I'd like you to take on a 13-inch FPV quadcopter that carries a real load. It's for rescue and forestry crews who fly rope, radios and water to people they can't reach quickly. They want 5.5 kg slung underneath, in boxes up to 150 mm wide that hang clear of the propeller discs, and with that aboard the thrust must still be twice the all-up weight. Loaded, it can take off from the stands they own; empty, it must stand by itself.

They'll keep their eight-cell packs (29.6 V, 2 kg, 180 mm long, 75 mm wide, two separate leads with 7 mm AS150-pattern plugs), their 20 mm cargo webbing, their 5.8 GHz analogue goggles and their 915 MHz radios. Without battery, keep it under 2.5 kg. It travels ready to fly, propellers on and pack off, on truck shelves 950 mm square with 120 mm of height. The pilot sets the camera by hand anywhere from level to 30 degrees up. It flies in dry weather, in air up to 40 °C. Arms will get broken, so a crew must be able to change one in the field with hand tools and no soldering.

We plan on 500 a year. It should sell for about $1,400 without battery, so parts and labour have to stay under $700. We have an ordinary light-engineering shop with sheet-metal work, welding, machining, routing, printing and assembly, and the usual suppliers for castings, mouldings, extrusions, springs, rubber, circuit boards, heat treatment and plating.

**Design reasoning**

**What 9.9 kg in the air asks of each rotor**

I allow 2.4 kg for the aircraft. With 2 kg of battery and 5.5 kg of cargo it weighs 9.9 kg, or 97 N, so each rotor holds 24.3 N in a loaded hover. Twice the weight needs 49 N a rotor. I design the structure for 60 N, which gives 240 N in all.

At full throttle the aircraft pulls 240 / 9.9 = 24.2 N per kilogram, so the cargo drags on the belly with 133 N. With no cargo aboard, the pack presses on the deck with 240 × 2 / 4.4 = 109 N.

**Rotor spacing: a lane for the cargo**

The motors stand 500 mm apart across the aircraft and 480 mm along it. With 330 mm propellers this leaves a lane 170 mm wide between the left and right discs, for pack and cargo. Motors more than 20 mm closer would shorten the arms but put a 150 mm box under the blades.

The swept outline is 830 × 810 mm, so it fits the shelf without folding. Folding arms would put a hinge and latch where the bending is greatest, and the shelf doesn't need them.

**Arms: tube against flat bar**

At the outer root bolt, 201 mm from the motor, full thrust bends the arm with 60 × 0.201 = 12 N m. A flat bar 30 × 6 mm has 180 mm² of section and a second moment of 540 mm⁴. A 26 mm square tube with a 1.5 mm wall has 144 mm² and about 14,200 mm⁴. The tube wins, and it also hides the motor wires. At the bolt holes it bears about 13 MPa.

Two M5 bolts, 43.5 mm apart, hold each root. Aluminium inserts are bonded into both ends so that the bolts can't crush the wall. They are sawn from one extruded profile, whose two webs take the squeeze and leave side channels for the wires.

**Centre plates and what they are made of**

Two 3 mm plates clamp the tubes, so the tube's height makes a 26 mm bay for the electronics. The stack screws end 4 mm below the top plate. The pack straps to the deck. The cargo webbing passes through four slots in the belly plate, centred under the pack.

Carbon laminate would be much stiffer, but the cost limit decides for phenolic laminate in the tubes and most plates. It also insulates, which is useful around open boards and motor wires. The price is paid in stiffness, and the check below returns to it.

The top plate and the roofs of the motor boxes need more strength. In phenolic laminate I estimate that the top plate would bear 48 N on one rotor for long and a box roof 55 N, against 60 N in bursts. These five pieces are therefore glass-epoxy laminate, FR4, which insulates too and bears at least twice the bending stress: 2 × 48 = 96 N. It costs somewhat more and adds 60 g. The sheet parts are routed, so inside corners are rounded or have relief circles. The tubes are sawn and drilled in a jig.

**Motor boxes that are also the feet**

Roof, floor and two sides, all 3 mm laminate, interlock by tabs and are bonded into a box section round the tube's end. M3 bolts tie the box to the tube. The sides reach 3 mm below the floor, and the aircraft stands on these ears. Separate legs would use up shelf height: as it is, the shaft tips are 97 mm above the ground.

The motor's M4 screws sit on a 25 mm circle. Their 7.6 mm heads then come 12.6 mm from the centre line, inside sides that stand at 13 mm. On a 30 mm circle they would reach 14.4 mm and foul.

**Direct drive: torque needed and torque there**

The propeller sits on the motor's bell. A gearbox would add mass and wear for a speed that the motor reaches anyway: 400 rpm/V × 29.6 V = 11,840 rpm unloaded.

- Loaded hover: about 0.58 N m at 6,200 rpm, against 0.75 N m rated.
- Full thrust: 0.58 × 60 / 24.3 = 1.4 N m at 9,700 rpm. The motor constant of 0.024 N m/A gives 1.4 N m at 60 A, so there is no margin.

Wound stators, magnets and 696 bearings are bought. We turn the base, bell, flux ring and shaft. The lower bearing sits against a shoulder and takes thrust plus preload, 60 + 20 = 80 N. The upper one floats on a wave washer.

The propellers are moulded in glass-filled nylon, in two hands, because moulding repeats the twisted blade cheaply.

**Power and heat in a low bay**

One four-channel speed controller sits over the belly plate. Four separate ones in the arms would each need heavy battery wiring. Two gap pads take its heat to an extruded aluminium tray with fins in the open sides of the waist. The pads are 4 mm thick in a 3.6 mm space, so nylon bushes and nuts hold the board against their push. The flight controller rides above on silicone grommets.

The continuous limit is 90 A from the pack, with 240 A allowed for ten seconds. The battery leads are tied down over a saddle, so a tug on a plug doesn't reach the solder. The saddle is PA12, because the leads run too hot for the PETG of the other printed holders.

**Seeing and hearing**

A 19 mm analogue camera is clamped between two printed cheeks and tilts from 0 to 35 degrees. At full tilt the lens rises above the top plate's underside, so the plate is notched there. A bought 5.8 GHz transmitter with its own fan sits in the tail, and its aerial stands behind the frame. The 915 MHz aerial is held on an outrigger about 20 mm from the nearest arm.

**Assembly, and changing an arm**

Each arm is built aside with its motor, and its wires end in a keyed plug. The belly plate takes heat sink, boards, radios and camera. Then the arms are laid in and plugged, and the top plate closes the frame.

To change an arm, the crew removes eight root nuts and four post screws, lifts the top plate over the battery plugs, pulls the motor plug and draws that arm's two bolts.

**Check against the brief**

- Payload 5.5 kg: to be tested. Slots and belly pads are there, but the root bolts' heads stand 0.75 mm proud of the pads, so a wide box longer than about 175 mm bears on them. That calls for thicker pads, and longer ears to make room for them. The belly plate's strength under 133 N is still to be worked out. Loaded, it needs the crew's stand, whose measures we must ask for to see that it fits.
- Thrust twice the weight: to be tested. It is 2.5 times at the design thrust, in bursts of ten seconds. A blade estimate gives nearer 50 N a rotor, or 2.1 times, and saturating iron may hold torque to about 1.26 N m at 60 A. Air at 40 °C is 8% thinner than at 15 °C and could take thrust below the 49 N needed; then a larger stator and more blade area must make it up.
- Mass under 2.5 kg: about 2.4 kg estimated, 2.28 kg for the pieces and 0.12 kg for the wires, to be weighed.
- Shelf: met, 830 × 810 × 97 mm in 950 × 950 × 120 mm.
- Standing by itself when empty: met, on the ears of the motor boxes, round motors 500 × 480 mm apart with the weight between them.
- Cargo 150 mm wide between the discs: met, 170 mm, which leaves 10 mm a side for a box strapped on centre.
- Customers' packs, webbing, goggles and radios: met by plugs, 22 mm slots for the 20 mm webbing, a deck 90 mm wide for the 75 mm pack, and radio bands, if the receiver is bought for their radios' protocol.
- Camera level to 30 degrees: met, 0 to 35, by hand once its two side screws are slackened.
- Air at 40 °C: to be tested. The speed controller may run some 50 K above the air, at 90 °C, and the motors' temperature has yet to be calculated.
- Arm change without soldering: met, if the crew carries a complete spare arm with its motor and plug. A bare tube won't do, because the plug is soldered on after the wires are through.
- Cost under $700: not costed. It takes a priced parts list and labour times, balancing included. Phenolic laminate in the tubes and most plates, four like arms and stock bearings serve it.
- 500 a year: to be tested. Routing, sawing, turning and two propeller moulds suit it, but 2,000 rotors and as many propellers have to be balanced by hand.

The weakest point is the laminate. The 96 N that the top plate should bear is an estimate, against 60 N in bursts. At the continuous current limit a rotor gives about 32 N. A break in a burst would drop aircraft and cargo, so before release the top plate and box roofs are to be load-tested beyond 60 N a rotor. The arms may also resonate near hover speed. If tests confirm that, the same shapes can be cut in carbon, at a higher cost.

Three smaller points remain. The root bolts clear flat ground by only 0.25 mm, which the longer ears must also cure. There is no main fuse: this stays open until the buyer tells us what protection the packs have, and without enough of it a fuse must be added. The boards aren't sealed, so the aircraft is for dry weather only, as the brief asks.

design.py (build123d, millimetres) builds the pieces and their assembly, and ends with product, the parts list, where each made piece names the folder of its shop programs. Its other words: bodies: what moves as one, the first standing still; joins: how the copies of a body hold; joints: a tree, each at 0 in the pose drawn; holds_by: the pair that keeps a setting, or hand, or load; stops: copies that meet at the end of a range; cables: drawn only; order: each copy with the way it comes from, and how far; show: about six seconds of the product at work; carries: the load of its use; yearly: how many are made in a year; spec: the ratings, loads, sizes and flows of such a product; drives: what moves each axis; tools: tool points with their payload; balances: it walks, flies, swims or balances. Part 1 of 2:

FILE: design.py
"""13-inch FPV quadcopter: two centre plates, four square tube arms with motor boxes, four outrunners and three-blade propellers.
The nose points to -y. An arm's own x runs outward from its motor axis."""

import math

from build123d import *


# ---- Layout
MOTOR_X, MOTOR_Y = 250, 240
ARM_ANGLE = 37
CORNERS = {"front left": (1, -1), "front right": (-1, -1), "rear right": (-1, 1), "rear left": (1, 1)}
BLADE_ANGLES = (86, 8, 29, 16)
PLATE = 3
TUBE = 26
EAR, EAR_RAMP = 3, 4  # the ears of the box sides are the feet
Z_BELLY = EAR
Z_BAY = Z_BELLY + PLATE
Z_ARM = Z_BAY + TUBE / 2
Z_ROOF = Z_BAY + TUBE
Z_DECK = Z_ROOF + PLATE
M2_HOLE, M3_HOLE, M4_HOLE, M5_HOLE = 2.2, 3.2, 4.3, 5.3  # ISO 273, fine

# ---- Arm
TUBE_WALL = 1.5
TUBE_CORNER = 2
ARM_ROOT, ARM_TIP = -256, -33
ROOT_BOLTS = (-244.5, -201)
TIP_BOLTS = (-58, -39.5)
GLUE = 0.2  # takes the tolerances of tube and profile
INSERT = TUBE - 2 * TUBE_WALL - 2 * GLUE  # anti-crush profile
INSERT_WALL, INSERT_GAP, INSERT_CORNER, INSERT_LEAD_IN = 1.5, 6, 0.5, 0.8
INSERT_M3, INSERT_M5 = 3.6, 5.8  # ISO 273, coarse, so that the tube's holes alone place the bolts
ROOT_INSERT, TIP_INSERT = 64, 32

# ---- Motor box
BOX_LENGTH, BOX_MIDDLE = 120, -5.5
BOX_CORNER = 3
CROSS_BOLTS = (BOX_MIDDLE - 44.5, BOX_MIDDLE + 44.5)
END_TAB, END_TAB_AT, MIDDLE_TAB = 14, 46.5, 52
TAB_PLAY = 0.2
TAB_ROOM = 0.3  # over and under a tab, for the tolerances of tube and sheet; epoxy fills it
RELIEF = 2.5  # T-bone at each square inside corner
SPARE_HOLE = 47
SHAFT_HOLE, HEAD_HOLE = 10, 8.2
WIRE_SLOT, WIRE_SLOT_AT = (15, 19), -22
GROMMET_WALL, GROMMET_LIP = 0.8, 1
SPACER_D = 6

# ---- Centre plates
WAIST = 45
LOBE_SHOULDER, LOBE_END, LOBE_TIP = -207, -192, 6
LOBE_WEB = -226
BOTTOM_LOBE = 14
LUG, LUG_START = 23.5, -214  # behind each rear arm, for the aerial holder
NOSE, NOSE_NOTCH, NOSE_BACK = 21, 14, -104
TAIL, TAIL_START, TAIL_END = 19, 135, 174
NOSE_POST, TAIL_POST = (14, -141), (12, 167)
TRUSS_FRONT, TRUSS_WINDOW = -130.5, ((26, -121.5), (67, -125.5))
POST_D, POST_THREAD = 6, 8
STRAP_Y, STRAP_SLOT_X, STRAP_SLOT = 45.5, 29, (4, 27)
WINDOW, WINDOW_Y = (12, 37), 48.5
LEAD_WINDOW = ((-17.5, 109.5, 4), (17.5, 109.5, 4), (0, 141, 4))
TAIL_SLOT, TAIL_SLOT_AT = (3.5, 20), (10.5, 151)
PAD, PAD_CORNER, PAD_AT = (20, 28, 2), 1, (16, 72.5)
TIE_SLOT, TIE_X, TIE_Y = (3.5, 6), 13, 81
PAYLOAD_SLOT, PAYLOAD_SLOT_AT = (4, 22), (27, 62)  # the payload's straps cross a bare floor between these
BELLY_PAD_AT = (12.5, PAYLOAD_SLOT_AT[1])  # the payload bears on these, clear of the stack screws' heads and the tie

# ---- Motor, 4214 size; z from the face of the box
MOUNT_CIRCLE = 25  # four M4
FOOT_HEIGHT, FOOT_WIDTH, FOOT_CORE, FOOT_FILLET = 6, 8, 22, 3.5
STATOR_D, STATOR_H, STATOR_BORE, STATOR_Z = 42, 14, 18, 10.5
STATOR_SEAT = 20
TEETH, TOOTH, YOKE_D, SHOE, SLOT_MOUTH = 12, 3.4, 23, 1.2, 2
TURNS, TURN = 5, 1.5
BEARING_BORE, BEARING_D, BEARING_W, BEARING_RING, BALL = 6, 15, 5, 8.9, 2.8  # 696ZZ
BEARING_SEAT, JOURNAL = BEARING_D - 0.015, BEARING_BORE - 0.01  # N7 and g6: the rotor slides out when its screw is undone
UPPER_SEAT = BEARING_D + 0.015  # G7: this outer ring floats on a wave washer, so the shaft screw's force never passes the balls
BEARING_Z = (3, 20)
PRELOAD, PRELOAD_ROOM, PRELOAD_FREE = (12, 14.6, 0.2), 0.8, 1.7  # bore, outside and strip; 20 N, and 16 to 24 N over all tolerances
BASE_TOP = BEARING_Z[1] + BEARING_W
BASE_BORE, BASE_RECESS = 12.5, 16
BELL_D = 48
RING_Z, RING_H = 9, 18.5
RING_WALL = 1.7  # carries half a pole's flux below the steel's knee
RING_BORE = BELL_D - 2 * RING_WALL
POLES, MAGNET, MAGNET_ARC = 14, 1, 18.5
COMB, COMB_TOOTH = 1.5, 2.5  # length and width of the bell's teeth, which space the magnets
SPIGOT, SPIGOT_BORE, SPIGOT_PRESS = 3, 42.6, 0.08
BELL_CEILING, BELL_RIM, BELL_CROWN, PROP_SEAT, PROP_SEAT_D = 28.2, 30.2, 33, 35, 18
SPOKES, SPOKE, VENT_INNER, VENT_OUTER, VENT_CORNER = 6, 3, 10.5, 21, 1.8
GRIPS, GRIP_DEPTH = 6, 0.4  # grooves that bite the hub
SHAFT, SHAFT_PRESS, SHAFT_PLAY, COLLAR_D = 6, 0.025, 0.05, 8.5
SHAFT_END = BEARING_Z[0] + 0.5  # the washer clamps the inner rings even when both are 0.12 narrow
SHAFT_THREAD, SHAFT_TOP = 47, 62
SHAFT_TAP = 8
SHAFT_CENTRE = (1.7, 1.5)  # the grinder's centre hole
WASHER = 1.2
LEAD_IN = 0.3

# ---- Propeller, 13 x 9 inch; z from the underside of the hub
HUB_D, HUB_H, HUB_DRAFT = 23, 14, 1
HUB_HOLE, HUB_HOLE_CIRCLE = 3, 15.5
POCKET_INNER, POCKET_OUTER, POCKET_RIB, POCKET_SPOKE, HUB_SKIN = 5.6, 9.4, 1.6, 4.4, 2.5
BLADES, ROOT_BLEND = 3, 1.5
EDGE = 0.8  # land of the leading and trailing edge
# radius, y and z of the leading edge, chord, blade angle, thickness
BLADE_ROWS = ((5.5, 4.9, 9.5, 14, 31, 5.6), (20, 5.8, 11, 18, 33.5, 4.8), (36, 7.1, 12.3, 22.5, 34.5, 3.9), (55, 8.2, 13.2, 25.5, 31.5, 3.2), (75, 9, 13.6, 26, 26, 2.7),
              (95, 9.2, 13.6, 24, 21, 2.4), (115, 8.8, 13.3, 20.5, 17.5, 2.1), (135, 7.7, 12.7, 16.5, 15, 1.8), (150, 6.6, 12.1, 13, 13.5, 1.5), (158, 5.5, 11.7, 10.5, 13, 1.3),
              (162.5, 3.4, 11.2, 7.5, 13, 1.1), (165, 0, 10.4, 3.5, 13, 0.9))

# ---- Camera, 19 mm micro size, and its cheeks
CAMERA, CAMERA_BACK, CAMERA_FRONT, CAMERA_NECK = 19, 5, 3.5, 7.5
LENS_D, LENS_FRONT, GLASS_D = 16, 15, 9
CAMERA_Y, CAMERA_TILT, CAMERA_MOST = -130.5, 5, 35
CAMERA_TAP = 3.5  # M2 brass inserts
SLEEVE_D, SLEEVE_BORE = 9, 6.3
CHEEK_FRONT = -136
STOP_RIB, STOP_BACK = 3, -110
CHEEK_WALL, CHEEK_RECESS, WAVE_WASHER = 4.5, 5.5, 0.5
CHEEK_SCREW = (15, -110)
PILOT, PILOT_DEPTH = 2.4, 8  # for a 2.9 tapping screw

# ---- Electronics
STACK = 30.5  # standard flight-stack pattern
STACK_HOLE, STACK_GROMMET = 4, 6
NUT_M3 = 2.4
ESC, ESC_T, ESC_TAB, BOARD_CORNER = (70, 72), 2, (27, 73.5), 3
BUSH_BORE, BUSH_FLANGE, BUSH_SHANK = 3.1, (6, 1.2), (3.6, 1.5)  # M3 insulating bush under the speed controller: diameters and heights
FC_LIPS = (4, 2)
FC, FC_T = (40, 50), 1.6
SINK, SINK_INSIDE, SINK_WALL, SINK_CORNER, SINK_HOLE = (88, 96), ESC[0] + 2, 1.5, 0.5, 3.4
FINS, FIN, FIN_GAP = 3, 1.2, 2.6
GAP_PAD, GAP_PAD_X = (15, 70, 4), 27  # drawn free: the board squeezes it by 0.4, its transistors by 1.4
Z_SINK = Z_BAY + SINK_WALL
Z_ESC = Z_SINK + NUT_M3 + BUSH_FLANGE[1]
Z_FC = Z_ESC + ESC_T + NUT_M3 + FC_LIPS[0]
PHASE_X, PHASE_Y = (17.5, 24.5, 31.5), 31.5
BULLET, BULLET_TAIL = 3.5, (8, 1.5)
HOUSING, HOUSING_BODY, HOUSING_NOSE, HOUSING_WALL, HOUSING_Y = (21, 8), 6, 7, 1, ESC[1] / 2 + 0.5  # of the motors' plugs and sockets
BATTERY_PAD = (7.2, 42.5)
TIE, TIE_HEAD = (3.6, 1.2), (4.5, 6.4, 6)  # band: width, thickness; head: height, width, length
SMALL_TIE, SMALL_TIE_HEAD = (2.5, 1), (3.6, 4.7, 5)
SADDLE, SADDLE_TROUGH = 8, 1.1
SOCKET_INSET, SOCKET_Z, PLUG_OUT, PLUG_H = 0.6, 1.5, 2.2, 2.8  # JST SH, 1 mm pitch
RECEIVER_SOCKET, CAMERA_SOCKET = -11.5, 11
FC_MOUTH, ESC_MOUTH = FC[1] / 2 - SOCKET_INSET, ESC[1] / 2 - SOCKET_INSET
Z_PLUGS, Z_ESC_PLUG = Z_FC + FC_T + SOCKET_Z, Z_ESC + ESC_T + SOCKET_Z
VTX, VTX_T, VTX_SINK, VTX_Y = 36, 1.6, 9, 132
VTX_GROOVES, VTX_GROOVE, VTX_GROOVE_PITCH = 7, (2, 6), 3.4
FAN, FAN_H, FAN_HUB, FAN_BLADES = 25, 6, 11, 7
Z_VTX = Z_BAY + NUT_M3
VTX_MOUTH, Z_VTX_PLUG = VTX_Y - VTX / 2, Z_VTX + 4
MMCX, MMCX_BODY, MMCX_TAIL, MMCX_AT = (2.4, 3), 4, 7, (6, VTX_Y + VTX / 2, Z_VTX + 3)  # MMCX, right-angled
RECEIVER, RECEIVER_AT = (12, 18, 4), (-25.5, 107)
SMA, SMA_HOLE, SMA_FLATS, SMA_NUT, SMA_POCKET = 6.35, 6.6, 8, 2, 8.4  # SMA, 1/4-36
SMA_Y, Z_SMA, SMA_DROP, SMA_TAIL = 190, 15.5, 4.5, 7  # right-angled: the coax leaves under the flange
BRACKET, BRACKET_WALL, BRACKET_NOSE, BRACKET_TUNNEL = 10, 3.5, 14, 4.2
AERIAL_D, AERIAL_LENGTH = 11, 23
TEE_LENGTH, TEE_D, TEE_BLOCK = 78, 3, (12, 4, 5)
TEE_AT, TEE_TIES = (-178, 35), 10.5  # along the rear right arm, and behind it
HOLDER_RAIL, HOLDER_STEM, HOLDER_T, HOLDER_FOOT, HOLDER_PLAY = (28, 7), 14, 3, (9, 9.5), 0.3
HOLDER_SCREWS, HOLDER_ACROSS = (-208, -198), 18.5
Z_TEE = Z_BAY + HOLDER_T
PHASE_WIRE, BATTERY_WIRE, SIGNAL_WIRE, COAX = 3.5, 6.2, 0.9, 1.2
Z_PHASE = Z_ESC + ESC_T + PHASE_WIRE / 2

# ---- Straps and battery plugs
STRAP, STRAP_T = 22, 1.6
BUCKLE_WIRE, BUCKLE_SPAN, BUCKLE_AT, BUCKLE_ANGLE = 2.4, 15, (-69, -2), 45
FOLD_ANGLE = 14
LEAD_X, Z_LEAD = 8.5, Z_ESC + ESC_T + BATTERY_WIRE / 2  # on both sides of the capacitors
LEAD_EXIT = (9.5, 114)
RED_PLUG, BLACK_PLUG = (12.6, 31), (10.4, 31)  # AS150 pattern, 7 mm bullets
FLUTES, FLUTE = 8, 1.6
RED_AT, RED_WAY = (-1.5, 116, 57), (-17, 5, 26)
BLACK_AT, BLACK_WAY = (1.5, 133, 53), (2, 10, 29)

UP = (Align.CENTER, Align.CENTER, Align.MIN)
DOWN = (Align.CENTER, Align.CENTER, Align.MAX)
STACK_HOLES = [(sx * STACK / 2, sy * STACK / 2) for sx, sy in CORNERS.values()]
POSTS = [(side * x, y) for x, y in (NOSE_POST, TAIL_POST) for side in (1, -1)]


def polar(radius, angle):
    return radius * math.cos(math.radians(angle)), radius * math.sin(math.radians(angle))


MOUNT_HOLES = [polar(MOUNT_CIRCLE / 2, 45 + 90 * k) for k in range(4)]


def on_arm(along, across, sy=1, sx=1):
    """The plan place of a point of an arm; across is positive toward the aircraft's centre line."""
    c, s = polar(1, ARM_ANGLE)
    return sx * (MOTOR_X + along * c - across * s), sy * (MOTOR_Y + along * s + across * c)


def arm_meets(x, across, sy=1):
    """Where a line along an arm reaches that x."""
    c, s = polar(1, ARM_ANGLE)
    return on_arm((x - MOTOR_X + across * s) / c, across, sy)


ROOT_HOLES = [on_arm(s, 0, sy, sx) for sx, sy in CORNERS.values() for s in ROOT_BOLTS]
HOLDER_HOLES = [on_arm(s, HOLDER_ACROSS, 1, -1) for s in HOLDER_SCREWS]


def both_sides(x, y):
    return [(x, y), (-x, y)]


def four_ways(x, y):
    return [(sx * x, sy * y) for sx, sy in CORNERS.values()]


def mirrored(half):
    """The corners of a whole outline from those of its right half."""
    return [*half, *[(-x, y, r) for x, y, r in reversed(half) if x]]


def outline(corners):
    """A face through corners (x, y, radius), given anticlockwise."""
    with BuildSketch() as sketch:
        Polygon(*[(x, y) for x, y, _ in corners], align=None)
        for x, y, radius in corners:
            if radius:
                fillet(sketch.vertices().sort_by_distance((x, y, 0))[0], radius)
    return sketch.sketch


def turned(profile):
    """A solid of revolution about z through points (radius, z)."""
    with BuildPart() as part:
        with BuildSketch(Plane.XZ):
            Polygon(*profile, align=None)
        revolve(axis=Axis.Z)
    return part.part


def sleeve(bore, outside, length, edge=LEAD_IN):
    """A bush on z = 0 with all four edges broken."""
    a, b = bore / 2, outside / 2
    return turned([(a + edge, 0), (b - edge, 0), (b, edge), (b, length - edge), (b - edge, length), (a + edge, length), (a, length - edge), (a, edge)])




def tail_corners():
    return [(*arm_meets(46, TUBE / 2), 15), (TAIL, TAIL_START, 15), (TAIL, TAIL_END, 7)]


def make_top_plate():
    side = TUBE / 2
    post_x, post_y = NOSE_POST
    half = [(NOSE_NOTCH, NOSE_BACK, 5), (NOSE_NOTCH, post_y + 9, 3), (post_x - 4, post_y + 4, 3), (post_x - 4, post_y - 4, 3.5), (post_x + 3, post_y - 4, 3.5),
            (NOSE, post_y + 6, 5), (NOSE, NOSE_BACK - 3, 10), (*on_arm(LOBE_WEB, side, -1), 8),
            (*on_arm(LOBE_SHOULDER, side, -1), 3), (*on_arm(LOBE_END, LOBE_TIP, -1), 2), (*on_arm(LOBE_END, -LOBE_TIP, -1), 2), (*on_arm(LOBE_SHOULDER, -side, -1), 3),
            (*arm_meets(WAIST, -side, -1), 20), (*arm_meets(WAIST, -side), 20),
            (*on_arm(LOBE_SHOULDER, -side), 3), (*on_arm(LOBE_END, -LOBE_TIP), 2), (*on_arm(LOBE_END, LOBE_TIP), 2), (*on_arm(LOBE_SHOULDER, side), 3), *tail_corners()]
    with BuildPart() as plate:
        with BuildSketch():
            add(outline(mirrored(half)))
            add(outline(LEAD_WINDOW), mode=Mode.SUBTRACT)
            with Locations((0, WINDOW_Y), (0, -WINDOW_Y)):
                RectangleRounded(*WINDOW, 2, mode=Mode.SUBTRACT)
            with Locations(*four_ways(STRAP_SLOT_X, STRAP_Y)):
                SlotOverall(STRAP_SLOT[1], STRAP_SLOT[0], rotation=90, mode=Mode.SUBTRACT)
            with Locations(*both_sides(*TAIL_SLOT_AT)):
                SlotOverall(TAIL_SLOT[1], TAIL_SLOT[0], rotation=90, mode=Mode.SUBTRACT)
        extrude(amount=PLATE)
        with Locations(*ROOT_HOLES):
            Hole(M5_HOLE / 2)
        with Locations(*POSTS):
            Hole(M3_HOLE / 2)
    return plate.part


def make_bottom_plate():
    side = BOTTOM_LOBE
    post_x, post_y = NOSE_POST
    half = [(0, post_y + 1, 15), (post_x - 2, post_y - 5, 4), (post_x + 5, post_y - 5, 4), (NOSE, CHEEK_FRONT - 1, 5), (NOSE, TRUSS_FRONT, 3),
            (*on_arm(LOBE_END + 2, side, -1), 3), (*on_arm(LOBE_END + 2, -side, -1), 3), (*arm_meets(WAIST, -side, -1), 20), (*arm_meets(WAIST, -side), 20),
            (*on_arm(LOBE_END, -side), 3), (*on_arm(LOBE_END, LUG), 3), (*on_arm(LUG_START, LUG), 5), (*on_arm(LOBE_WEB, TUBE / 2), 5), *tail_corners()]
    truss_window = [*[(*corner, 2) for corner in TRUSS_WINDOW], (*on_arm(LOBE_WEB, side + 1, -1), 2), (*on_arm(ARM_ROOT + 1, side + 1, -1), 2)]
    with BuildPart() as plate:
        with BuildSketch():
            add(outline(mirrored(half)))
            add(outline(truss_window), mode=Mode.SUBTRACT)
            add(outline([(-x, y, r) for x, y, r in reversed(truss_window)]), mode=Mode.SUBTRACT)
            with Locations(*four_ways(*PAYLOAD_SLOT_AT)):
                SlotOverall(PAYLOAD_SLOT[1], PAYLOAD_SLOT[0], rotation=90, mode=Mode.SUBTRACT)
            with Locations(*both_sides(TIE_X, TIE_Y)):
                SlotOverall(TIE_SLOT[1], TIE_SLOT[0], rotation=90, mode=Mode.SUBTRACT)
        extrude(amount=PLATE)
        with Locations(*ROOT_HOLES):
            Hole(M5_HOLE / 2)
        with Locations(*POSTS, *STACK_HOLES, *[(x, VTX_Y + y) for x, y in STACK_HOLES], *both_sides(*CHEEK_SCREW), *[at for hole in HOLDER_HOLES for at in both_sides(*hole)]):
            Hole(M3_HOLE / 2)
    return plate.part


def bolt_holes(upright, across):
    """Holes through a piece of an arm, as (x, diameter)."""
    for holes, plane in ((upright, Plane.XY), (across, Plane.XZ)):
        for x, d in holes:
            yield Pos(x, 0, 0) * Solid.make_cylinder(d / 2, 2 * TUBE, plane.offset(-TUBE))


ARM_DRILLING = [(x, M5_HOLE) for x in ROOT_BOLTS] + [(x, M3_HOLE) for x in TIP_BOLTS], [(CROSS_BOLTS[0], M3_HOLE)]
ROOT_DRILLING = [(x, INSERT_M5) for x in ROOT_BOLTS], []
TIP_DRILLING = [(x, INSERT_M3) for x in TIP_BOLTS], [(CROSS_BOLTS[0], INSERT_M3)]


def make_arm():
    with BuildPart() as arm:
        with BuildSketch(Plane.YZ.offset(ARM_ROOT)):
            RectangleRounded(TUBE, TUBE, TUBE_CORNER)
            RectangleRounded(TUBE - 2 * TUBE_WALL, TUBE - 2 * TUBE_WALL, TUBE_CORNER - TUBE_WALL, mode=Mode.SUBTRACT)
        extrude(amount=ARM_TIP - ARM_ROOT)
        add(list(bolt_holes(*ARM_DRILLING)), mode=Mode.SUBTRACT)
    return arm.part


def insert_section():
    """Two webs carry the bolts' squeeze, and the motor wires pass outside them."""
    web, flange = INSERT_GAP / 2 + INSERT_WALL, INSERT / 2 - INSERT_WALL
    half = [(INSERT / 2, -INSERT / 2, INSERT_CORNER), (INSERT / 2, -flange, INSERT_CORNER), (web, -flange, INSERT_CORNER),
            (web, flange, INSERT_CORNER), (INSERT / 2, flange, INSERT_CORNER), (INSERT / 2, INSERT / 2, INSERT_CORNER)]
    with BuildSketch() as section:
        add(outline(mirrored(half)))
        RectangleRounded(INSERT_GAP, 2 * flange, INSERT_CORNER, mode=Mode.SUBTRACT)
    return section.sketch


def bonded_insert(flush, length, drilling):
    """The chamfered end goes in first, until the square end is flush with the tube. Waxed pins through the bolt holes hold it while the epoxy cures."""
    with BuildPart() as part:
        with BuildSketch(Plane.YZ.offset(flush)):
            Rectangle(INSERT, INSERT)
        extrude(amount=length)
        chamfer(part.faces().sort_by_distance((flush + length, 0, 0))[0].edges(), INSERT_LEAD_IN)
        with BuildSketch(Plane.YZ.offset(flush)):
            add(insert_section())
        extrude(amount=length, mode=Mode.INTERSECT)
        add(list(bolt_holes(*drilling)), mode=Mode.SUBTRACT)
    return part.part


def make_root_insert():
    return bonded_insert(ARM_ROOT, ROOT_INSERT, ROOT_DRILLING)


def make_tip_insert():
    return bonded_insert(ARM_TIP, -TIP_INSERT, TIP_DRILLING)


TABS = ((-END_TAB_AT, END_TAB), (0, MIDDLE_TAB), (END_TAB_AT, END_TAB))


def tabbed_plate():
    """What roof and floor of the box have in common."""
    with BuildPart() as plate:
        with BuildSketch():
            with Locations((BOX_MIDDLE, 0)):
                Rectangle(BOX_LENGTH, TUBE)
            for at, length in TABS:
                with Locations((BOX_MIDDLE + at, 0)):
                    Rectangle(length - TAB_PLAY, TUBE + 2 * PLATE)
                with Locations(*[(BOX_MIDDLE + at + x, y) for x, y in four_ways((length - TAB_PLAY) / 2, (TUBE + RELIEF) / 2)]):
                    Circle(RELIEF / 2, mode=Mode.SUBTRACT)
        extrude(amount=PLATE)
        Hole(SHAFT_HOLE / 2)
        with Locations(*[(x, 0) for x in (*TIP_BOLTS, SPARE_HOLE)]):
            Hole(M3_HOLE / 2)
    return plate.part


def make_box_plate():
    """The roof, which carries the motor."""
    with BuildPart() as roof:
        add(tabbed_plate())
        with BuildSketch():
            with Locations((WIRE_SLOT_AT, 0)):
                RectangleRounded(*WIRE_SLOT, 5)
        extrude(amount=PLATE, mode=Mode.SUBTRACT)
        with Locations(*MOUNT_HOLES):
            Hole(M4_HOLE / 2)
    return roof.part


def make_box_floor():
    """The motor's screws pass its holes on the key."""
    with BuildPart() as floor:
        add(tabbed_plate())
        with Locations(*MOUNT_HOLES):
            Hole(HEAD_HOLE / 2)
    return floor.part


def make_box_side():
    """Drawn flat, about the middle of the box."""
    top, notch, slot = TUBE / 2 + PLATE + EAR, TUBE / 2 - TAB_PLAY / 2, PLATE + TAB_PLAY
    upper = [(BOX_LENGTH / 2, top, BOX_CORNER), (MIDDLE_TAB / 2 + EAR_RAMP, top, 3), (MIDDLE_TAB / 2, top - EAR, 1), (MIDDLE_TAB / 2, notch, 0)]
    half = [(x, -y, r) for x, y, r in reversed(upper)] + upper
    with BuildPart() as side:
        with BuildSketch():
            add(outline(mirrored(half)))
            with Locations(*four_ways((MIDDLE_TAB - RELIEF) / 2, notch)):
                Circle(RELIEF / 2, mode=Mode.SUBTRACT)
            with Locations(*four_ways(END_TAB_AT, (TUBE + PLATE) / 2)):
                Rectangle(END_TAB, slot, mode=Mode.SUBTRACT)
                with GridLocations(END_TAB - RELIEF, slot, 2, 2):
                    Circle(RELIEF / 2, mode=Mode.SUBTRACT)
            for at, length in TABS:
                with Locations((at, (TUBE + PLATE) / 2), (at, -(TUBE + PLATE) / 2)):
                    Rectangle(length - RELIEF, PLATE + 2 * TAB_ROOM, mode=Mode.SUBTRACT)
        extrude(amount=PLATE)
        with Locations(*[(x - BOX_MIDDLE, 0) for x in CROSS_BOLTS]):
            Hole(M3_HOLE / 2)
    return side.part


def make_box_spacer():
    with BuildPart() as spacer:
        add(sleeve(M3_HOLE, SPACER_D, TUBE))
    return spacer.part


def make_post():
    with BuildPart() as post:
        Cylinder(POST_D / 2, TUBE, align=UP)
        chamfer(post.edges().filter_by(GeomType.CIRCLE), LEAD_IN)
        Hole(2.5 / 2)  # tap drill of M3
        Cylinder(3 / 2, POST_THREAD, align=UP, mode=Mode.SUBTRACT)
        with Locations((0, 0, TUBE)):
            Cylinder(3 / 2, POST_THREAD, align=DOWN, mode=Mode.SUBTRACT)
    return post.part


def make_battery_pad():
    with BuildPart() as pad:
        with BuildSketch():
            RectangleRounded(*PAD[:2], PAD_CORNER)
        extrude(amount=PAD[2])
    return pad.part


def make_wire_grommet():
    wide, long = WIRE_SLOT
    with BuildPart() as grommet:
        with BuildSketch(Plane.XY.offset(-GROMMET_LIP)):
            RectangleRounded(wide + 2 * GROMMET_LIP, long + 2 * GROMMET_LIP, 5 + GROMMET_LIP)
        extrude(amount=PLATE + 2 * GROMMET_LIP)
        fillet(grommet.edges().filter_by(Plane.XY), 0.4)
        with BuildSketch():
            Rectangle(2 * wide, 2 * long)
            RectangleRounded(wide, long, 5, mode=Mode.SUBTRACT)
        extrude(amount=PLATE, mode=Mode.SUBTRACT)
        with BuildSketch():
            RectangleRounded(wide - 2 * GROMMET_WALL, long - 2 * GROMMET_WALL, 5 - GROMMET_WALL)
        extrude(amount=2 * PLATE, both=True, mode=Mode.SUBTRACT)
    return grommet.part


# ======== Motor


def foot_outline():
    """Four legs round the mounting holes."""
    with BuildSketch() as foot:
        Circle(FOOT_CORE / 2)
        for turn in (45, 135):
            SlotCenterToCenter(MOUNT_CIRCLE, FOOT_WIDTH, rotation=turn)
        fillet([v for v in foot.vertices() if abs(math.hypot(v.X, v.Y) - FOOT_CORE / 2) < 0.01], FOOT_FILLET)
    return foot.sketch


def make_motor_base():
    seat, upper, column, e = BEARING_SEAT / 2, UPPER_SEAT / 2, (STATOR_BORE - SHAFT_PLAY) / 2, LEAD_IN
    low, high = BEARING_Z[0], BEARING_Z[1] - PRELOAD_ROOM
    with BuildPart() as base:
        with BuildSketch():
            add(foot_outline())
        extrude(amount=FOOT_HEIGHT)
        add(turned([(0, FOOT_HEIGHT), (STATOR_SEAT / 2, FOOT_HEIGHT), (STATOR_SEAT / 2, STATOR_Z), (column, STATOR_Z), (column, BASE_TOP - e), (column - e, BASE_TOP), (0, BASE_TOP)]))
        add(turned([(0, 0), (BASE_RECESS / 2, 0), (BASE_RECESS / 2, low - 1), (seat, low - 0.5), (seat, low + BEARING_W), (BASE_BORE / 2, low + BEARING_W),
                    (BASE_BORE / 2, high), (upper, high), (upper, BASE_TOP - e), (upper + e, BASE_TOP), (0, BASE_TOP)]), mode=Mode.SUBTRACT)
        with Locations(*MOUNT_HOLES):
            Cylinder(4 / 2, FOOT_HEIGHT, align=UP, mode=Mode.SUBTRACT)  # M4
    return base.part


def vent_outlines():
    """The six openings between the bell's spokes."""
    with BuildSketch() as vents:
        Circle(VENT_OUTER)
        Circle(VENT_INNER, mode=Mode.SUBTRACT)
        for k in range(SPOKES // 2):
            Rectangle(BELL_D, SPOKE, rotation=k * 360 / SPOKES, mode=Mode.SUBTRACT)
        fillet([v for v in vents.vertices()], VENT_CORNER)
    return vents.sketch


def make_bell():
    """The teeth under its spigot lead into the flux ring and space the magnets. Each finished rotor is balanced with putty to grade G6.3"""
    rim, spigot, bore, e = BELL_D / 2, (RING_BORE + SPIGOT_PRESS) / 2, SHAFT / 2, LEAD_IN
    shoulder = RING_Z + RING_H
    low = shoulder - SPIGOT
    with BuildPart() as bell:
        add(turned([(bore + e, BELL_CEILING), (SPIGOT_BORE / 2, BELL_CEILING), (SPIGOT_BORE / 2, low - COMB), (spigot - e, low - COMB), (spigot, low + e), (spigot, shoulder), (rim, shoulder),
                    (rim, BELL_RIM - 0.5), (rim - 0.5, BELL_RIM), (VENT_OUTER, BELL_RIM), (PROP_SEAT_D / 2, BELL_CROWN), (PROP_SEAT_D / 2, PROP_SEAT),
                    (bore, PROP_SEAT), (bore, BELL_CEILING + e)]))
        with BuildSketch(Plane.XY.offset(low)):
            Circle(rim)
            for k in range(POLES // 2):
                Rectangle(BELL_D + 1, COMB_TOOTH, rotation=(k + 0.5) * 360 / POLES, mode=Mode.SUBTRACT)
        extrude(amount=-COMB, mode=Mode.SUBTRACT)
        with BuildSketch():
            add(vent_outlines())
        extrude(amount=PROP_SEAT, mode=Mode.SUBTRACT)
        for k in range(GRIPS // 2):
            with BuildSketch(Plane.YZ.rotated((0, 0, (k + 0.5) * 360 / GRIPS))):
                Polygon((0, PROP_SEAT - GRIP_DEPTH), (1, PROP_SEAT - GRIP_DEPTH + 1), (-1, PROP_SEAT - GRIP_DEPTH + 1), align=None)
            extrude(amount=PROP_SEAT_D, both=True, mode=Mode.SUBTRACT)
    return bell.part


def make_flux_ring():
    with BuildPart() as ring:
        add(sleeve(RING_BORE, BELL_D, RING_H, 0.2))
    return ring.part


def make_shaft():
    r, journal, press, pilot, e = SHAFT / 2, JOURNAL / 2, (SHAFT + SHAFT_PRESS) / 2, (SHAFT - SHAFT_PLAY) / 2, LEAD_IN
    drilled, (mouth, deep) = SHAFT_END + SHAFT_TAP + 2, SHAFT_CENTRE
    with BuildPart() as shaft:
        add(turned([(3 / 2, SHAFT_END), (journal - e, SHAFT_END), (journal, SHAFT_END + e), (journal, BASE_TOP), (COLLAR_D / 2, BASE_TOP), (COLLAR_D / 2, BELL_CEILING), (press, BELL_CEILING),
                    (press, PROP_SEAT - 1), (pilot, PROP_SEAT - 0.5), (pilot, SHAFT_THREAD - 0.5), (r, SHAFT_THREAD), (r, SHAFT_TOP - 0.8), (r - 0.8, SHAFT_TOP), (mouth / 2, SHAFT_TOP), (0, SHAFT_TOP - deep),
                    (0, drilled + 0.75), (2.5 / 2, drilled), (2.5 / 2, SHAFT_END + SHAFT_TAP), (3 / 2, SHAFT_END + SHAFT_TAP)]))  # M6 above, M3 below
    return shaft.part


def make_bearing_sleeve():
    with BuildPart() as part:
        add(sleeve(SHAFT + 0.1, COLLAR_D, BEARING_Z[1] - BEARING_Z[0] - BEARING_W, 0.2))
    return part.part


def make_preload_washer():
    """Three waves, pressed down to their working height."""
    bore, outside, strip = PRELOAD
    wave = (PRELOAD_ROOM - strip) / 2
    rims = [Edge.make_spline([(*polar(d / 2, turn), wave + polar(wave, 3 * turn)[0]) for turn in range(0, 360, 10)], periodic=True) for d in (bore, outside)]
    with BuildPart() as washer:
        extrude(Face.make_surface_from_curves(*rims), amount=strip, dir=(0, 0, 1))
    return washer.part


def make_shaft_washer():
    with BuildPart() as washer:
        Cylinder(COLLAR_D / 2, WASHER, align=UP)
        Hole(M3_HOLE / 2)
    return washer.part


def make_inner_ring():
    with BuildPart() as ring:
        add(sleeve(BEARING_BORE, BEARING_RING, BEARING_W, 0.2))
        with Locations((0, 0, BEARING_W / 2)):
            Torus((BEARING_BORE + BEARING_D) / 4, BALL / 2 + 0.05, mode=Mode.SUBTRACT)
    return ring.part


def make_outer_ring():
    """With its shields, and the balls as one ring that runs in the inner ring's groove"""
    with BuildPart() as ring:
        add(sleeve(BEARING_RING + 0.2, BEARING_D, BEARING_W))
        with Locations((0, 0, BEARING_W / 2)):
            Torus((BEARING_BORE + BEARING_D) / 4, BALL / 2)
    return ring.part


def make_magnet():
    outer = RING_BORE / 2 - 0.03
    with BuildPart() as magnet:
        with BuildSketch(Plane.XZ.rotated((0, 0, -MAGNET_ARC / 2))):
            with Locations((outer - MAGNET / 2, STATOR_H / 2)):
                Rectangle(MAGNET, STATOR_H)
        revolve(axis=Axis.Z, revolution_arc=MAGNET_ARC)
    return magnet.part


def make_stator_core():
    with BuildPart() as core:
        with BuildSketch():
            Circle(STATOR_D / 2)
            Circle(STATOR_D / 2 - SHOE, mode=Mode.SUBTRACT)
            with PolarLocations(STATOR_D / 2, TEETH, 180 / TEETH):
                Rectangle(4 * SHOE, SLOT_MOUTH, mode=Mode.SUBTRACT)
            for k in range(TEETH // 2):
                Rectangle(STATOR_D - SHOE, TOOTH, rotation=k * 360 / TEETH)
            Circle(YOKE_D / 2)
            Circle(STATOR_BORE / 2, mode=Mode.SUBTRACT)
        extrude(amount=STATOR_H)
    return core.part


def make_winding():
    """Twelve coils, thicker toward the rim where the slots widen, and the ring of wires that joins them."""
    first = YOKE_D / 2 + 0.3
    with BuildPart() as coil:
        for k in range(TURNS):
            build = 1.2 + 0.35 * k
            with BuildSketch(Plane.YZ.offset(first + k * TURN)):
                with Locations((0, STATOR_H / 2)):
                    RectangleRounded(TOOTH + 2 * build, STATOR_H + 2 * build + 0.6, build + 0.8)
                    Rectangle(TOOTH, STATOR_H, mode=Mode.SUBTRACT)
            extrude(amount=TURN)
    with BuildPart() as winding:
        with PolarLocations(0, TEETH):
            add(coil.part)
        with BuildSketch(Plane.XY.offset(-3)):
            Circle(first + 1.7 * TURN)
            Circle(first + 0.3 * TURN, mode=Mode.SUBTRACT)
        extrude(amount=2)
    return winding.part


# At 9,700 rpm and 60 N the root's blend bears 43 MPa, in a loaded hover 17; the first blade mode is 176 Hz, above the shaft's 162.
# Each propeller is balanced on a mandrel after reaming, by scraping the heavy blade


def chord_point(row, along, lift=0.0):
    """The point (y, z) at a fraction of a section's chord, lifted straight up from it."""
    _, y, z, chord, angle, _ = row
    back, down = polar(along * chord, angle)
    return y - back, z - down + lift


def blade():
    """One blade along +x, for a propeller that turns anticlockwise."""
    with BuildPart() as part:
        for row in BLADE_ROWS:
            depth = row[5] / math.cos(math.radians(row[4])) - EDGE
            upper = [chord_point(row, u, EDGE / 2 + k * depth) for u, k in ((0, 0), (0.04, 0.7), (0.45, 1.2), (1, 0))]
            lower = [chord_point(row, u, -EDGE / 2 - k * depth) for u, k in ((0, 0), (0.04, 0.5), (0.4, 0.1), (1, 0))]
            with BuildSketch(Plane.YZ.offset(row[0])):
                with BuildLine():
                    Bezier(*upper)
                    Line(upper[-1], lower[-1])
                    Bezier(*reversed(lower))
                    Line(lower[0], upper[0])
                make_face()
        loft()
    return part.part


def hub_cores():
    """Six pockets from below, one on each side of the spoke that backs a blade, with a small hole through the skin over each."""
    lean, sector = math.tan(math.radians(HUB_DRAFT)), 180 / BLADES
    with BuildPart() as pair:
        for z, more in ((0, lean * (HUB_H - HUB_SKIN)), (HUB_H - HUB_SKIN, 0)):
            with BuildSketch(Plane.XY.offset(z)) as section:
                Circle(POCKET_OUTER + more)
                Circle(POCKET_INNER - more, mode=Mode.SUBTRACT)
                Polygon((0, 0), (HUB_D, 0), polar(HUB_D, sector), align=None, mode=Mode.INTERSECT)
                Rectangle(HUB_D, POCKET_SPOKE - 2 * more, mode=Mode.SUBTRACT)
                Rectangle(HUB_D, POCKET_RIB - 2 * more, rotation=sector, mode=Mode.SUBTRACT)
                fillet(section.vertices(), 1.2)
        loft(ruled=True)
        with Locations((*polar(HUB_HOLE_CIRCLE / 2, sector / 2), HUB_H - HUB_SKIN)):
            Cone(HUB_HOLE / 2 + HUB_SKIN * lean, HUB_HOLE / 2, HUB_SKIN, align=UP)
        mirror(about=Plane.XZ)
    with BuildPart() as cores:
        with PolarLocations(0, BLADES):
            add(pair.part)
    return cores.part


def propeller_skin():
    with BuildPart() as skin:
        Cone(HUB_D / 2, HUB_D / 2 - HUB_H * math.tan(math.radians(HUB_DRAFT)), HUB_H, align=UP, rotation=(0, 0, 180 / BLADES))
        with PolarLocations(0, BLADES):
            add(blade())
        fillet([edge for edge in skin.edges().filter_by(GeomType.BSPLINE) if math.hypot((edge @ 0.5).X, (edge @ 0.5).Y) < HUB_D / 2], ROOT_BLEND)
    return skin.part


def make_propeller_ccw():
    with BuildPart() as propeller:
        add(propeller_skin())
        add(hub_cores(), mode=Mode.SUBTRACT)
        Hole(SHAFT / 2)  # reamed: it centres the propeller on the shaft's pilot
    return propeller.part


def make_propeller_cw():
    with BuildPart() as propeller:
        add(make_propeller_ccw())
        mirror(about=Plane.XZ, mode=Mode.REPLACE)
    return propeller.part


# ======== Printed holders


def make_cheek_left():
    """In place on the bottom plate: a sleeve for the nose post, a wall for the camera, a rib whose two faces end the tilt, and a screw hole by which it is drawn down onto the plate."""
    inner, back, most = CAMERA / 2, CAMERA_Y + CAMERA_BACK, math.radians(CAMERA_MOST)
    knee = TUBE / 2 - CAMERA_BACK * math.tan(most / 2)
    with BuildPart() as cheek:
        with BuildSketch():
            add(outline([(inner, NOSE_POST[1], 0), (NOSE_POST[0], NOSE_POST[1], 0), (NOSE, CHEEK_FRONT - 1, 2), (NOSE, NOSE_BACK, 3), (inner, NOSE_BACK, 3)]))
            with Locations(NOSE_POST):
                Circle(SLEEVE_D / 2)
        extrude(amount=TUBE)
        with BuildSketch(Plane.YZ.offset(inner)):
            Polygon((back, 0), (STOP_BACK, 0), (STOP_BACK, TUBE), (back + (TUBE - knee) * math.tan(most), TUBE), (back, knee), align=None)
        extrude(amount=-STOP_RIB)
        with Locations((*CHEEK_SCREW, 0)):
            Cylinder(PILOT / 2, PILOT_DEPTH, align=UP, mode=Mode.SUBTRACT)
        with Locations((*NOSE_POST, TUBE)):
            Hole(SLEEVE_BORE / 2)
        with Locations(Plane.YZ.offset(NOSE)):
            with Locations((CAMERA_Y, TUBE / 2)):
                CounterBoreHole(M2_HOLE / 2, CHEEK_RECESS / 2, NOSE - inner - CHEEK_WALL)
    return cheek.part


def make_cheek_right():
    with BuildPart() as cheek:
        add(make_cheek_left())
        mirror(about=Plane.YZ, mode=Mode.REPLACE)
    return cheek.part


def make_tail_bracket():
    """Two sleeves on the tail posts, and a low shelf that stands the video aerial upright behind the frame. Its pocket keeps the socket from turning."""
    reach, pocket = SMA_Y - TAIL_POST[1], Z_SMA - Z_BAY
    with BuildPart() as bracket:
        with BuildSketch():
            add(outline(mirrored([(TAIL_POST[0], -BRACKET / 2 + 1, 0), (TAIL_POST[0] + 2, 0, 0), (BRACKET_NOSE / 2, reach + BRACKET_NOSE / 2, BRACKET_NOSE / 2 - 1)])))
        extrude(amount=pocket + BRACKET_WALL)
        with Locations(*both_sides(TAIL_POST[0], 0)):
            Cylinder(BRACKET / 2, TUBE, align=UP)
            Hole(SLEEVE_BORE / 2)
        with BuildSketch():
            with Locations((0, reach)):
                RegularPolygon(SMA_POCKET / 2, 6, major_radius=False, rotation=30)
        extrude(amount=pocket, mode=Mode.SUBTRACT)
        with Locations((0, reach)):
            Box(BRACKET_TUNNEL, reach + BRACKET, pocket - SMA_NUT, align=(Align.CENTER, Align.MAX, Align.MIN), mode=Mode.SUBTRACT)
            Hole(SMA_HOLE / 2)
    return bracket.part


def make_aerial_holder():
    """An outrigger that carries the T aerial in free air. The aerial lies along x in the rail's groove, its block in the pocket; the foot is screwed to the plate's lug."""
    (long, wide), stem, (foot, high) = HOLDER_RAIL, HOLDER_STEM / 2, HOLDER_FOOT
    (first, second), across = [s - TEE_AT[0] for s in HOLDER_SCREWS], TEE_AT[1] - HOLDER_ACROSS
    with BuildPart() as holder:
        with BuildSketch():
            add(outline([(-long / 2, -wide / 2, 1), (long / 2, -wide / 2, 1), (long / 2, wide / 2, 1), (stem, wide / 2, 1), (stem, wide, 3), (second + foot, across + foot / 2, 3),
                         (second, across + foot / 2, 0), (second, across - foot / 2, 0), (-stem, wide, 1), (-stem, wide / 2, 1), (-long / 2, wide / 2, 1)]))
        extrude(amount=HOLDER_T)
        with BuildSketch():
            with Locations(((first + second) / 2, across)):
                SlotCenterToCenter(second - first, foot)
        extrude(amount=high)
        with Locations((0, 0, HOLDER_T)):
            Box(TEE_BLOCK[0] + HOLDER_PLAY, TEE_BLOCK[1] + HOLDER_PLAY, 2 * HOLDER_T, mode=Mode.SUBTRACT)
            Cylinder((TEE_D + HOLDER_PLAY) / 2, long, rotation=(0, 90, 0), mode=Mode.SUBTRACT)
        with Locations((first, across), (second, across)):
            Cylinder(PILOT / 2, PILOT_DEPTH, align=UP, mode=Mode.SUBTRACT)
    return holder.part


def make_lead_saddle():
    """Carries both battery leads at the height of their pads. The tie runs in the grooves at its ends."""
    side, axis = LEAD_X + BATTERY_WIRE / 2, Z_LEAD - Z_BAY
    with BuildPart() as saddle:
        Box(2 * (side + TIE[1]), SADDLE, axis - BATTERY_WIRE / 2 + SADDLE_TROUGH, align=UP)
        fillet(saddle.edges().filter_by(Axis.Z), 0.5)
        Box(2 * LEAD_X, SADDLE, axis, align=UP)
        with Locations(*[(x, y, axis) for x, y in both_sides(LEAD_X, 0)]):
            Cylinder(BATTERY_WIRE / 2, SADDLE, rotation=(90, 0, 0), mode=Mode.SUBTRACT)
        with Locations(*both_sides(side + TIE[1], 0)):
            Box(2 * TIE[1], TIE[0] + 0.4, axis, align=UP, mode=Mode.SUBTRACT)
    return saddle.part


# ======== Heat sink of the speed controller


def sink_section():
    """A tray under the board, with a finned wall in each open side of the waist."""
    tip, inside, r = SINK[0] / 2, SINK_INSIDE / 2, SINK_CORNER
    root, half = inside + SINK_WALL, [(tip, 0, r)]
    for k in range(FINS):
        z = SINK_WALL + k * (FIN + FIN_GAP)
        half += [(tip, z, r), (root, z, r), (root, z + FIN_GAP, r), (tip, z + FIN_GAP, r)]
    top = SINK_WALL + FINS * (FIN + FIN_GAP)
    return outline(mirrored([*half, (tip, top, r), (inside, top, r), (inside, SINK_WALL, r)]))


def make_heat_sink():
    with BuildPart() as sink:
        with BuildSketch(Plane.YZ):
            add(sink_section())
        extrude(amount=SINK[1] / 2, both=True)
        with Locations(*STACK_HOLES):
            Hole(SINK_HOLE / 2)
    return sink.part


# ======== Boards


def make_speed_controller():
    x, y, (tab, end) = ESC[0] / 2, ESC[1] / 2, ESC_TAB
    with BuildPart() as board:
        with BuildSketch():
            add(outline(mirrored([(x, -y, 1), (x, y, 1), (tab / 2, y, 1), (tab / 2, end, BOARD_CORNER)])))
        extrude(amount=ESC_T)
        with Locations(*STACK_HOLES):
            Hole(STACK_HOLE / 2)
    return board.part


def make_flight_controller():
    with BuildPart() as board:
        with BuildSketch():
            RectangleRounded(*FC, BOARD_CORNER)
        extrude(amount=FC_T)
        with Locations(*STACK_HOLES):
            Hole(STACK_HOLE / 2)
    return board.part


# ======== Bought units


def stack_grommet(board, lips):
    bore, waist, rim = 3 / 2, STACK_HOLE / 2, STACK_GROMMET / 2
    with BuildPart() as grommet:
        add(turned([(bore, -lips[0]), (rim, -lips[0]), (rim, 0), (waist, 0), (waist, board), (rim, board), (rim, board + lips[1]), (bore, board + lips[1])]))
    return grommet.part


def make_esc_bush():
    """A nylon nut draws the speed controller down onto its flange, which sets the gap pads' squeeze. z = 0 is the board's underside."""
    with BuildPart() as bush:
        Cylinder(BUSH_FLANGE[0] / 2, BUSH_FLANGE[1], align=DOWN)
        Cylinder(BUSH_SHANK[0] / 2, BUSH_SHANK[1], align=UP)
        Hole(BUSH_BORE / 2)
    return bush.part


def make_fc_grommet():
    return stack_grommet(FC_T, FC_LIPS)


def make_gap_pad():
    with BuildPart() as pad:
        Box(*GAP_PAD, align=UP)
    return pad.part


def housing_outline(less=0):
    """One end is round and one square, so the plug goes in one way only."""
    x, y = HOUSING[0] / 2 - less, HOUSING[1] / 2 - less
    return outline([(-x, -y, 1.5 - less), (x, -y, y - 0.2), (x, y, y - 0.2), (-x, y, 1.5 - less)])


BULLETS = [(x - PHASE_X[1], 0) for x in PHASE_X]

def make_motor_socket():
    """Faces +y from the board's edge; its three tails lie on the phase pads."""
    long, thick = BULLET_TAIL
    with BuildPart() as socket:
        for less, length in ((0, HOUSING_BODY), (HOUSING_WALL + 0.1, HOUSING_BODY + HOUSING_NOSE)):
            with BuildSketch(Plane.XZ):
                add(housing_outline(less))
            extrude(amount=-length)
        with Locations(Plane.XZ.offset(-HOUSING_BODY)):
            with Locations(*BULLETS):
                Cylinder(BULLET / 2, HOUSING_NOSE, align=DOWN, mode=Mode.SUBTRACT)
        with Locations(*[(x, -long / 2, -PHASE_WIRE / 2) for x, _ in BULLETS]):
            Box(BULLET, long, thick, align=UP)
    return socket.part


def make_motor_plug():
    """In place on its socket. It is soldered on once the wires are through the tube, so an arm is tried and plugged in as a unit."""
    mouth = Plane.XZ.offset(-HOUSING_BODY)
    with BuildPart() as plug:
        for less, length, mode in ((0, HOUSING_NOSE + HOUSING_BODY, Mode.ADD), (HOUSING_WALL, HOUSING_NOSE, Mode.SUBTRACT)):
            with BuildSketch(mouth):
                add(housing_outline(less))
            extrude(amount=-length, mode=mode)
        with Locations(mouth.offset(-1)):
            with Locations(*BULLETS):
                Cylinder(BULLET / 2, HOUSING_NOSE, align=DOWN)
    return plug.part


def tie_loop(width, height, radius, band, head, head_at):
    """A cable tie about y, drawn tight round a bundle that stands on z = 0. head_at: the point of the band's outside that the head stands on."""
    wide, thick = band
    with BuildPart() as tie:
        with BuildSketch(Plane.XZ):
            for more, mode in ((thick, Mode.ADD), (0, Mode.SUBTRACT)):
                add(outline(mirrored([(width / 2 + more, -more, 0.1 + more), (width / 2 + more, height + more, radius + more)])), mode=mode)
        extrude(amount=wide / 2, both=True)
        with Locations(head_at):
            Box(head[0] - thick, *head[1:], align=(Align.MIN, Align.CENTER, Align.CENTER))
    return tie.part


def make_cable_tie():
    """It binds both battery leads and their saddle to the bottom plate, so that a pull on a plug spares the solder."""
    lead = BATTERY_WIRE / 2
    return tie_loop(2 * (LEAD_X + lead), Z_LEAD + lead - Z_BELLY, lead, TIE, TIE_HEAD, Location((LEAD_X + lead + TIE[1], 0, PLATE + TIE_HEAD[2] / 2 + 1)))


def make_aerial_tie():
    return tie_loop(HOLDER_RAIL[1], HOLDER_T + TEE_D / 2, TEE_D / 2, SMALL_TIE, SMALL_TIE_HEAD, Location((0, 0, -SMALL_TIE[1]), (0, 90, 0)))


def make_video_transmitter():
    """Its fan blows down into the grooves, which open to both sides of the tail."""
    with BuildPart() as unit:
        with BuildSketch():
            RectangleRounded(VTX, VTX, BOARD_CORNER)
        extrude(amount=VTX_T)
        with BuildSketch(Plane.XY.offset(VTX_T)):
            Rectangle(VTX, VTX)
            with Locations(*four_ways(VTX / 2, VTX / 2)):
                RectangleRounded(16, 16, 4, mode=Mode.SUBTRACT)
        extrude(amount=VTX_SINK)
        with Locations((0, 0, VTX_T + VTX_SINK)):
            with GridLocations(0, VTX_GROOVE_PITCH, 1, VTX_GROOVES):
                Box(VTX, *VTX_GROOVE, align=DOWN, mode=Mode.SUBTRACT)
        with BuildSketch(Plane.XY.offset(VTX_T + VTX_SINK)):
            RectangleRounded(FAN, FAN, 3)
            Circle(FAN / 2 - 0.8, mode=Mode.SUBTRACT)
            Circle(FAN_HUB / 2)
            with PolarLocations((FAN + FAN_HUB) / 4 - 0.5, FAN_BLADES):
                Rectangle((FAN - FAN_HUB) / 2 + 0.5, 0.8, rotation=25)
        extrude(amount=FAN_H)
        with Locations(Plane.XZ.offset(-VTX / 2)):
            with Locations((MMCX_AT[0], MMCX_AT[2] - Z_VTX)):
                Cylinder(MMCX[0] / 2, MMCX[1], align=UP, mode=Mode.SUBTRACT)
        with Locations(*STACK_HOLES):
            Hole(M3_HOLE / 2)
    return unit.part


def make_pigtail_plug():
    """Its nose points to -y, and the coax leaves upward."""
    with BuildPart() as plug:
        Cylinder(MMCX[0] / 2, MMCX[1], align=UP, rotation=(90, 0, 0))
        with Locations((0, MMCX_BODY / 2, 0)):
            Box(MMCX_BODY, MMCX_BODY, MMCX_BODY)
            Cylinder(MMCX[0] / 2, MMCX_TAIL, align=UP)
    return plug.part


def make_receiver():
    with BuildPart() as unit:
        Box(*RECEIVER, align=UP)
        fillet(unit.edges().filter_by(Axis.Y), 1)
    return unit.part


def make_tee_aerial():
    with BuildPart() as aerial:
        Cylinder(TEE_D / 2, TEE_LENGTH, rotation=(0, 90, 0))
        fillet(aerial.edges().filter_by(GeomType.CIRCLE), 1)
        Box(*TEE_BLOCK)
    return aerial.part


def hexagon(flats, height):
    """A nut blank on z = 0 with its corners taken off."""
    a, b, cut = 0.475 * flats, 0.6 * flats, 0.07 * flats
    with BuildPart() as blank:
        with BuildSketch():
            RegularPolygon(flats / 2, 6, major_radius=False)
        extrude(amount=height)
        add(turned([(0, 0), (a, 0), (b, cut), (b, height - cut), (a, height), (0, height)]), mode=Mode.INTERSECT)
    return blank.part


def make_aerial_socket():
    with BuildPart() as socket:
        with Locations((0, 0, -SMA_NUT)):
            add(hexagon(SMA_FLATS, SMA_NUT), rotation=(0, 0, 30))
            Cylinder(3, 2 * (SMA_DROP - SMA_NUT), align=DOWN)
        with Locations((0, 0, -SMA_DROP)):
            Cylinder(1.5, SMA_TAIL, align=UP, rotation=(90, 0, 0))
        Cylinder(SMA / 2, 11, align=UP)
    return socket.part


def make_socket_nut():
    with BuildPart() as nut:
        add(hexagon(SMA_FLATS, SMA_NUT))
        Hole(SMA / 2)
    return nut.part


def make_video_aerial():
    with BuildPart() as aerial:
        with Locations((0, 0, 7)):
            Cylinder(AERIAL_D / 2, AERIAL_LENGTH - 7, align=UP)
        fillet(aerial.edges().filter_by(GeomType.CIRCLE), 2)
        add(hexagon(SMA_FLATS, 7))
        Cylinder(SMA / 2, 5, align=UP, mode=Mode.SUBTRACT)
    return aerial.part


def make_camera():
    """About its pivot, looking along -y."""
    with BuildPart() as camera:
        with BuildSketch(Plane.XZ.offset(CAMERA_FRONT)):
            RectangleRounded(CAMERA, CAMERA, 1.5)
        extrude(amount=-CAMERA_FRONT - CAMERA_BACK)
        for y, side, radius in ((CAMERA_FRONT, CAMERA, 1.5), (CAMERA_NECK, LENS_D - 2, 6)):
            with BuildSketch(Plane.XZ.offset(y)):
                RectangleRounded(side, side, radius)
        loft()
        for side in (1, -1):
            with Locations(Plane.YZ.offset(side * (CAMERA - CAMERA_TAP) / 2)):
                Cylinder(2 / 2, CAMERA_TAP, mode=Mode.SUBTRACT)  # M2
    return camera.part


def make_lens():
    r, glass, long = LENS_D / 2, GLASS_D / 2, LENS_FRONT - CAMERA_NECK
    with BuildPart() as lens:
        with BuildSketch(Plane.XZ):
            with BuildLine():
                Polyline((0, 0), (r - 1.5, 0), (r - 1.5, 2), (r, 2.5), (r, long - 0.5), (r - 0.5, long), (r - 1.3, long), (r - 1.5, long - 0.5), (glass, long - 1))
                RadiusArc((glass, long - 1), (0, long), -(glass**2 + 1) / 2)
                Line((0, long), (0, 0))
            make_face()
        revolve(axis=Axis.Z)
    return lens.part


def signal_plug(ways):
    """What stands out of a JST SH socket: the housing's end with its two grips and its key. The wires leave toward -y."""
    with BuildPart() as plug:
        with Locations((0, -PLUG_OUT / 2, 0)):
            Box(ways + 1, PLUG_OUT, PLUG_H)
        with Locations((0, 0.4 - PLUG_OUT, 0)):
            Box(ways + 2, 0.8, PLUG_H - 1)
        with Locations((0, -0.6, PLUG_H / 2)):
            Box(ways - 1, 1.2, 0.3, align=DOWN, mode=Mode.SUBTRACT)
    return plug.part


def make_stack_plug():
    return signal_plug(8)


def make_transmitter_plug():
    return signal_plug(6)


def make_receiver_plug():
    return signal_plug(4)


def make_camera_plug():
    return signal_plug(3)


BUCKLE_TOP = tuple(a + b for a, b in zip(BUCKLE_AT, polar(BUCKLE_SPAN, BUCKLE_ANGLE)))


def make_strap():
    """Empty and slack. From the buckle under the plate's edge, up through one slot and down through the other, round the far edge, back through the buckle, and folded onto itself. z = 0 is the deck."""
    under, wrap = -PLATE - STRAP_T / 2, (BUCKLE_WIRE + STRAP_T) / 2
    fold = [(*(a + b for a, b in zip(BUCKLE_TOP, polar(wrap * math.sqrt(2), FOLD_ANGLE + turn))), wrap - 0.01) for turn in (225, 135)]
    path = [(BUCKLE_AT[0], BUCKLE_AT[1] - wrap, 0), (-WAIST - 4, under, 30), (-STRAP_SLOT_X, under, 2), (-STRAP_SLOT_X, 8, 9), (0, 10.5, 90), (STRAP_SLOT_X, 8, 9), (STRAP_SLOT_X, under, 2),
            (WAIST + 6, under, 5), (WAIST + 6, 9, 7), (20, 15, 80), (-22, 17, 40), *fold, (-17, 24, 15), (4, 19, 40), (34, 16, 80), (58, 12.5, 0)]
    with BuildPart() as strap:
        with BuildSketch(Plane.XZ):
            with BuildLine():
                FilletPolyline(*[p[:2] for p in path], radius=[p[2] for p in path[1:-1]])
                offset(amount=STRAP_T / 2, side=Side.BOTH)
            make_face()
            with Locations(BUCKLE_AT):
                Circle(wrap + STRAP_T / 2 + 0.1)
                Circle(BUCKLE_WIRE / 2 + 0.02, mode=Mode.SUBTRACT)
        extrude(amount=STRAP / 2, both=True)
    return strap.part


def make_buckle():
    with BuildPart() as buckle:
        with BuildSketch(mode=Mode.PRIVATE) as ring:
            with Locations((BUCKLE_SPAN / 2, 0)):
                RectangleRounded(BUCKLE_SPAN, STRAP + 2 * BUCKLE_WIRE, BUCKLE_WIRE - 0.2)
        with BuildSketch(Plane.XZ):
            Circle(BUCKLE_WIRE / 2)
        sweep(path=ring.wire())
    return buckle.part


def battery_plug(d, long, grip, male):
    """A bullet's housing with its fluted cable boot and grip rings; the lead enters at z = 0. Plus is a pin and minus a socket, so the pack can't be reversed."""
    r = d / 2
    with BuildPart() as plug:
        add(turned([(0, 0), (BATTERY_WIRE / 2 + 0.8, 0), (grip / 2, 5), (grip / 2, 16), (r, 17), (r, long - 0.8), (r - 0.8, long), (r - 1.3, long), (r - 1.3, 18), (0, 18)]))
        with Locations(*[(0, 0, z) for z in (7, 9.5, 12, 14.5)]):
            Torus(grip / 2 + 0.1, 0.45, mode=Mode.SUBTRACT)
        with PolarLocations(grip / 2 + 0.1, FLUTES, 180 / FLUTES):
            Cylinder(FLUTE / 2, 6, align=UP, mode=Mode.SUBTRACT)
        with Locations((0, 0, 18)):
            Cylinder(7 / 2 if male else r - 1.3, long - 20, align=UP)
            if not male:
                Cylinder(7 / 2, long, align=UP, mode=Mode.SUBTRACT)
    return plug.part


def make_red_plug():
    return battery_plug(*RED_PLUG, RED_PLUG[0] - 0.6, male=True)


def make_black_plug():
    return battery_plug(*BLACK_PLUG, BLACK_PLUG[0] + 0.6, male=False)


# ======== Fasteners


def shank(d, length):
    return turned([(0, -length), (0.38 * d, -length), (d / 2, 0.12 * d - length), (d / 2, 0), (0, 0)])


def button_screw(d, length):
    """ISO 7380."""
    r, high, key = 0.95 * d, 0.55 * d, {3: 2, 4: 2.5, 5: 3}[d]
    with BuildPart() as screw:
        with BuildSketch(Plane.XZ):
            with BuildLine():
                Polyline((0.42 * d, high), (0, high), (0, 0), (r, 0), (r, 0.15 * high))
                RadiusArc((r, 0.15 * high), (0.42 * d, high), -d)
            make_face()
        revolve(axis=Axis.Z)
        add(shank(d, length))
        with BuildSketch(Plane.XY.offset(high)):
            RegularPolygon(key / 2, 6, major_radius=False)
        extrude(amount=-0.35 * d, mode=Mode.SUBTRACT)
    return screw.part


def make_root_bolt():
    return button_screw(5, 40)


def make_box_bolt():
    return button_screw(3, 40)


def make_motor_screw():
    return button_screw(4, 8)


def make_post_screw():
    return button_screw(3, 8)


def make_shaft_screw():
    return button_screw(3, 8)


def make_stack_screw():
    return button_screw(3, 25)


def make_transmitter_screw():
    return button_screw(3, 12)


def make_camera_screw():
    with BuildPart() as screw:
        Cylinder(3.8 / 2, 2, align=UP)
        add(shank(2, 8))
        with BuildSketch(Plane.XY.offset(2)):
            RegularPolygon(1.5 / 2, 6, major_radius=False)
        extrude(amount=-1, mode=Mode.SUBTRACT)
    return screw.part


def make_camera_washer():
    with BuildPart() as washer:
        Cylinder(5 / 2, WAVE_WASHER, align=UP)
        Hole(M2_HOLE / 2)
    return washer.part


def make_holder_screw():
    with BuildPart() as screw:
        add(turned([(0, -9.5), (0.3, -9.5), (1.45, -7.2), (1.45, 0), (2.75, 0), (2.75, 1.4), (1.8, 2.4), (0, 2.4)]))
        with Locations((0, 0, 2.4)):
            Box(2.6, 0.6, 1.2, align=DOWN, mode=Mode.SUBTRACT)
            Box(0.6, 2.6, 1.2, align=DOWN, mode=Mode.SUBTRACT)
    return screw.part


FLANGE_NUTS = {3: (5.5, 8, 4.5), 5: (8, 11.8, 7.1), 6: (10, 14.2, 9.1)}  # flats, flange, height: DIN 6926, and the trade's M3 of that form


def flange_lock_nut(d):
    flats, flange, high = FLANGE_NUTS[d]
    with BuildPart() as nut:
        add(hexagon(flats, 0.72 * high))
        add(turned([(0, 0), (flange / 2, 0), (flange / 2, 0.14 * high), (0.47 * flats, 0.28 * high), (0.47 * flats, 0.9 * high), (0.4 * flats, high), (0, high)]))
        Hole(d / 2)
    return nut.part


def make_root_nut():
    return flange_lock_nut(5)


def make_box_nut():
    return flange_lock_nut(3)
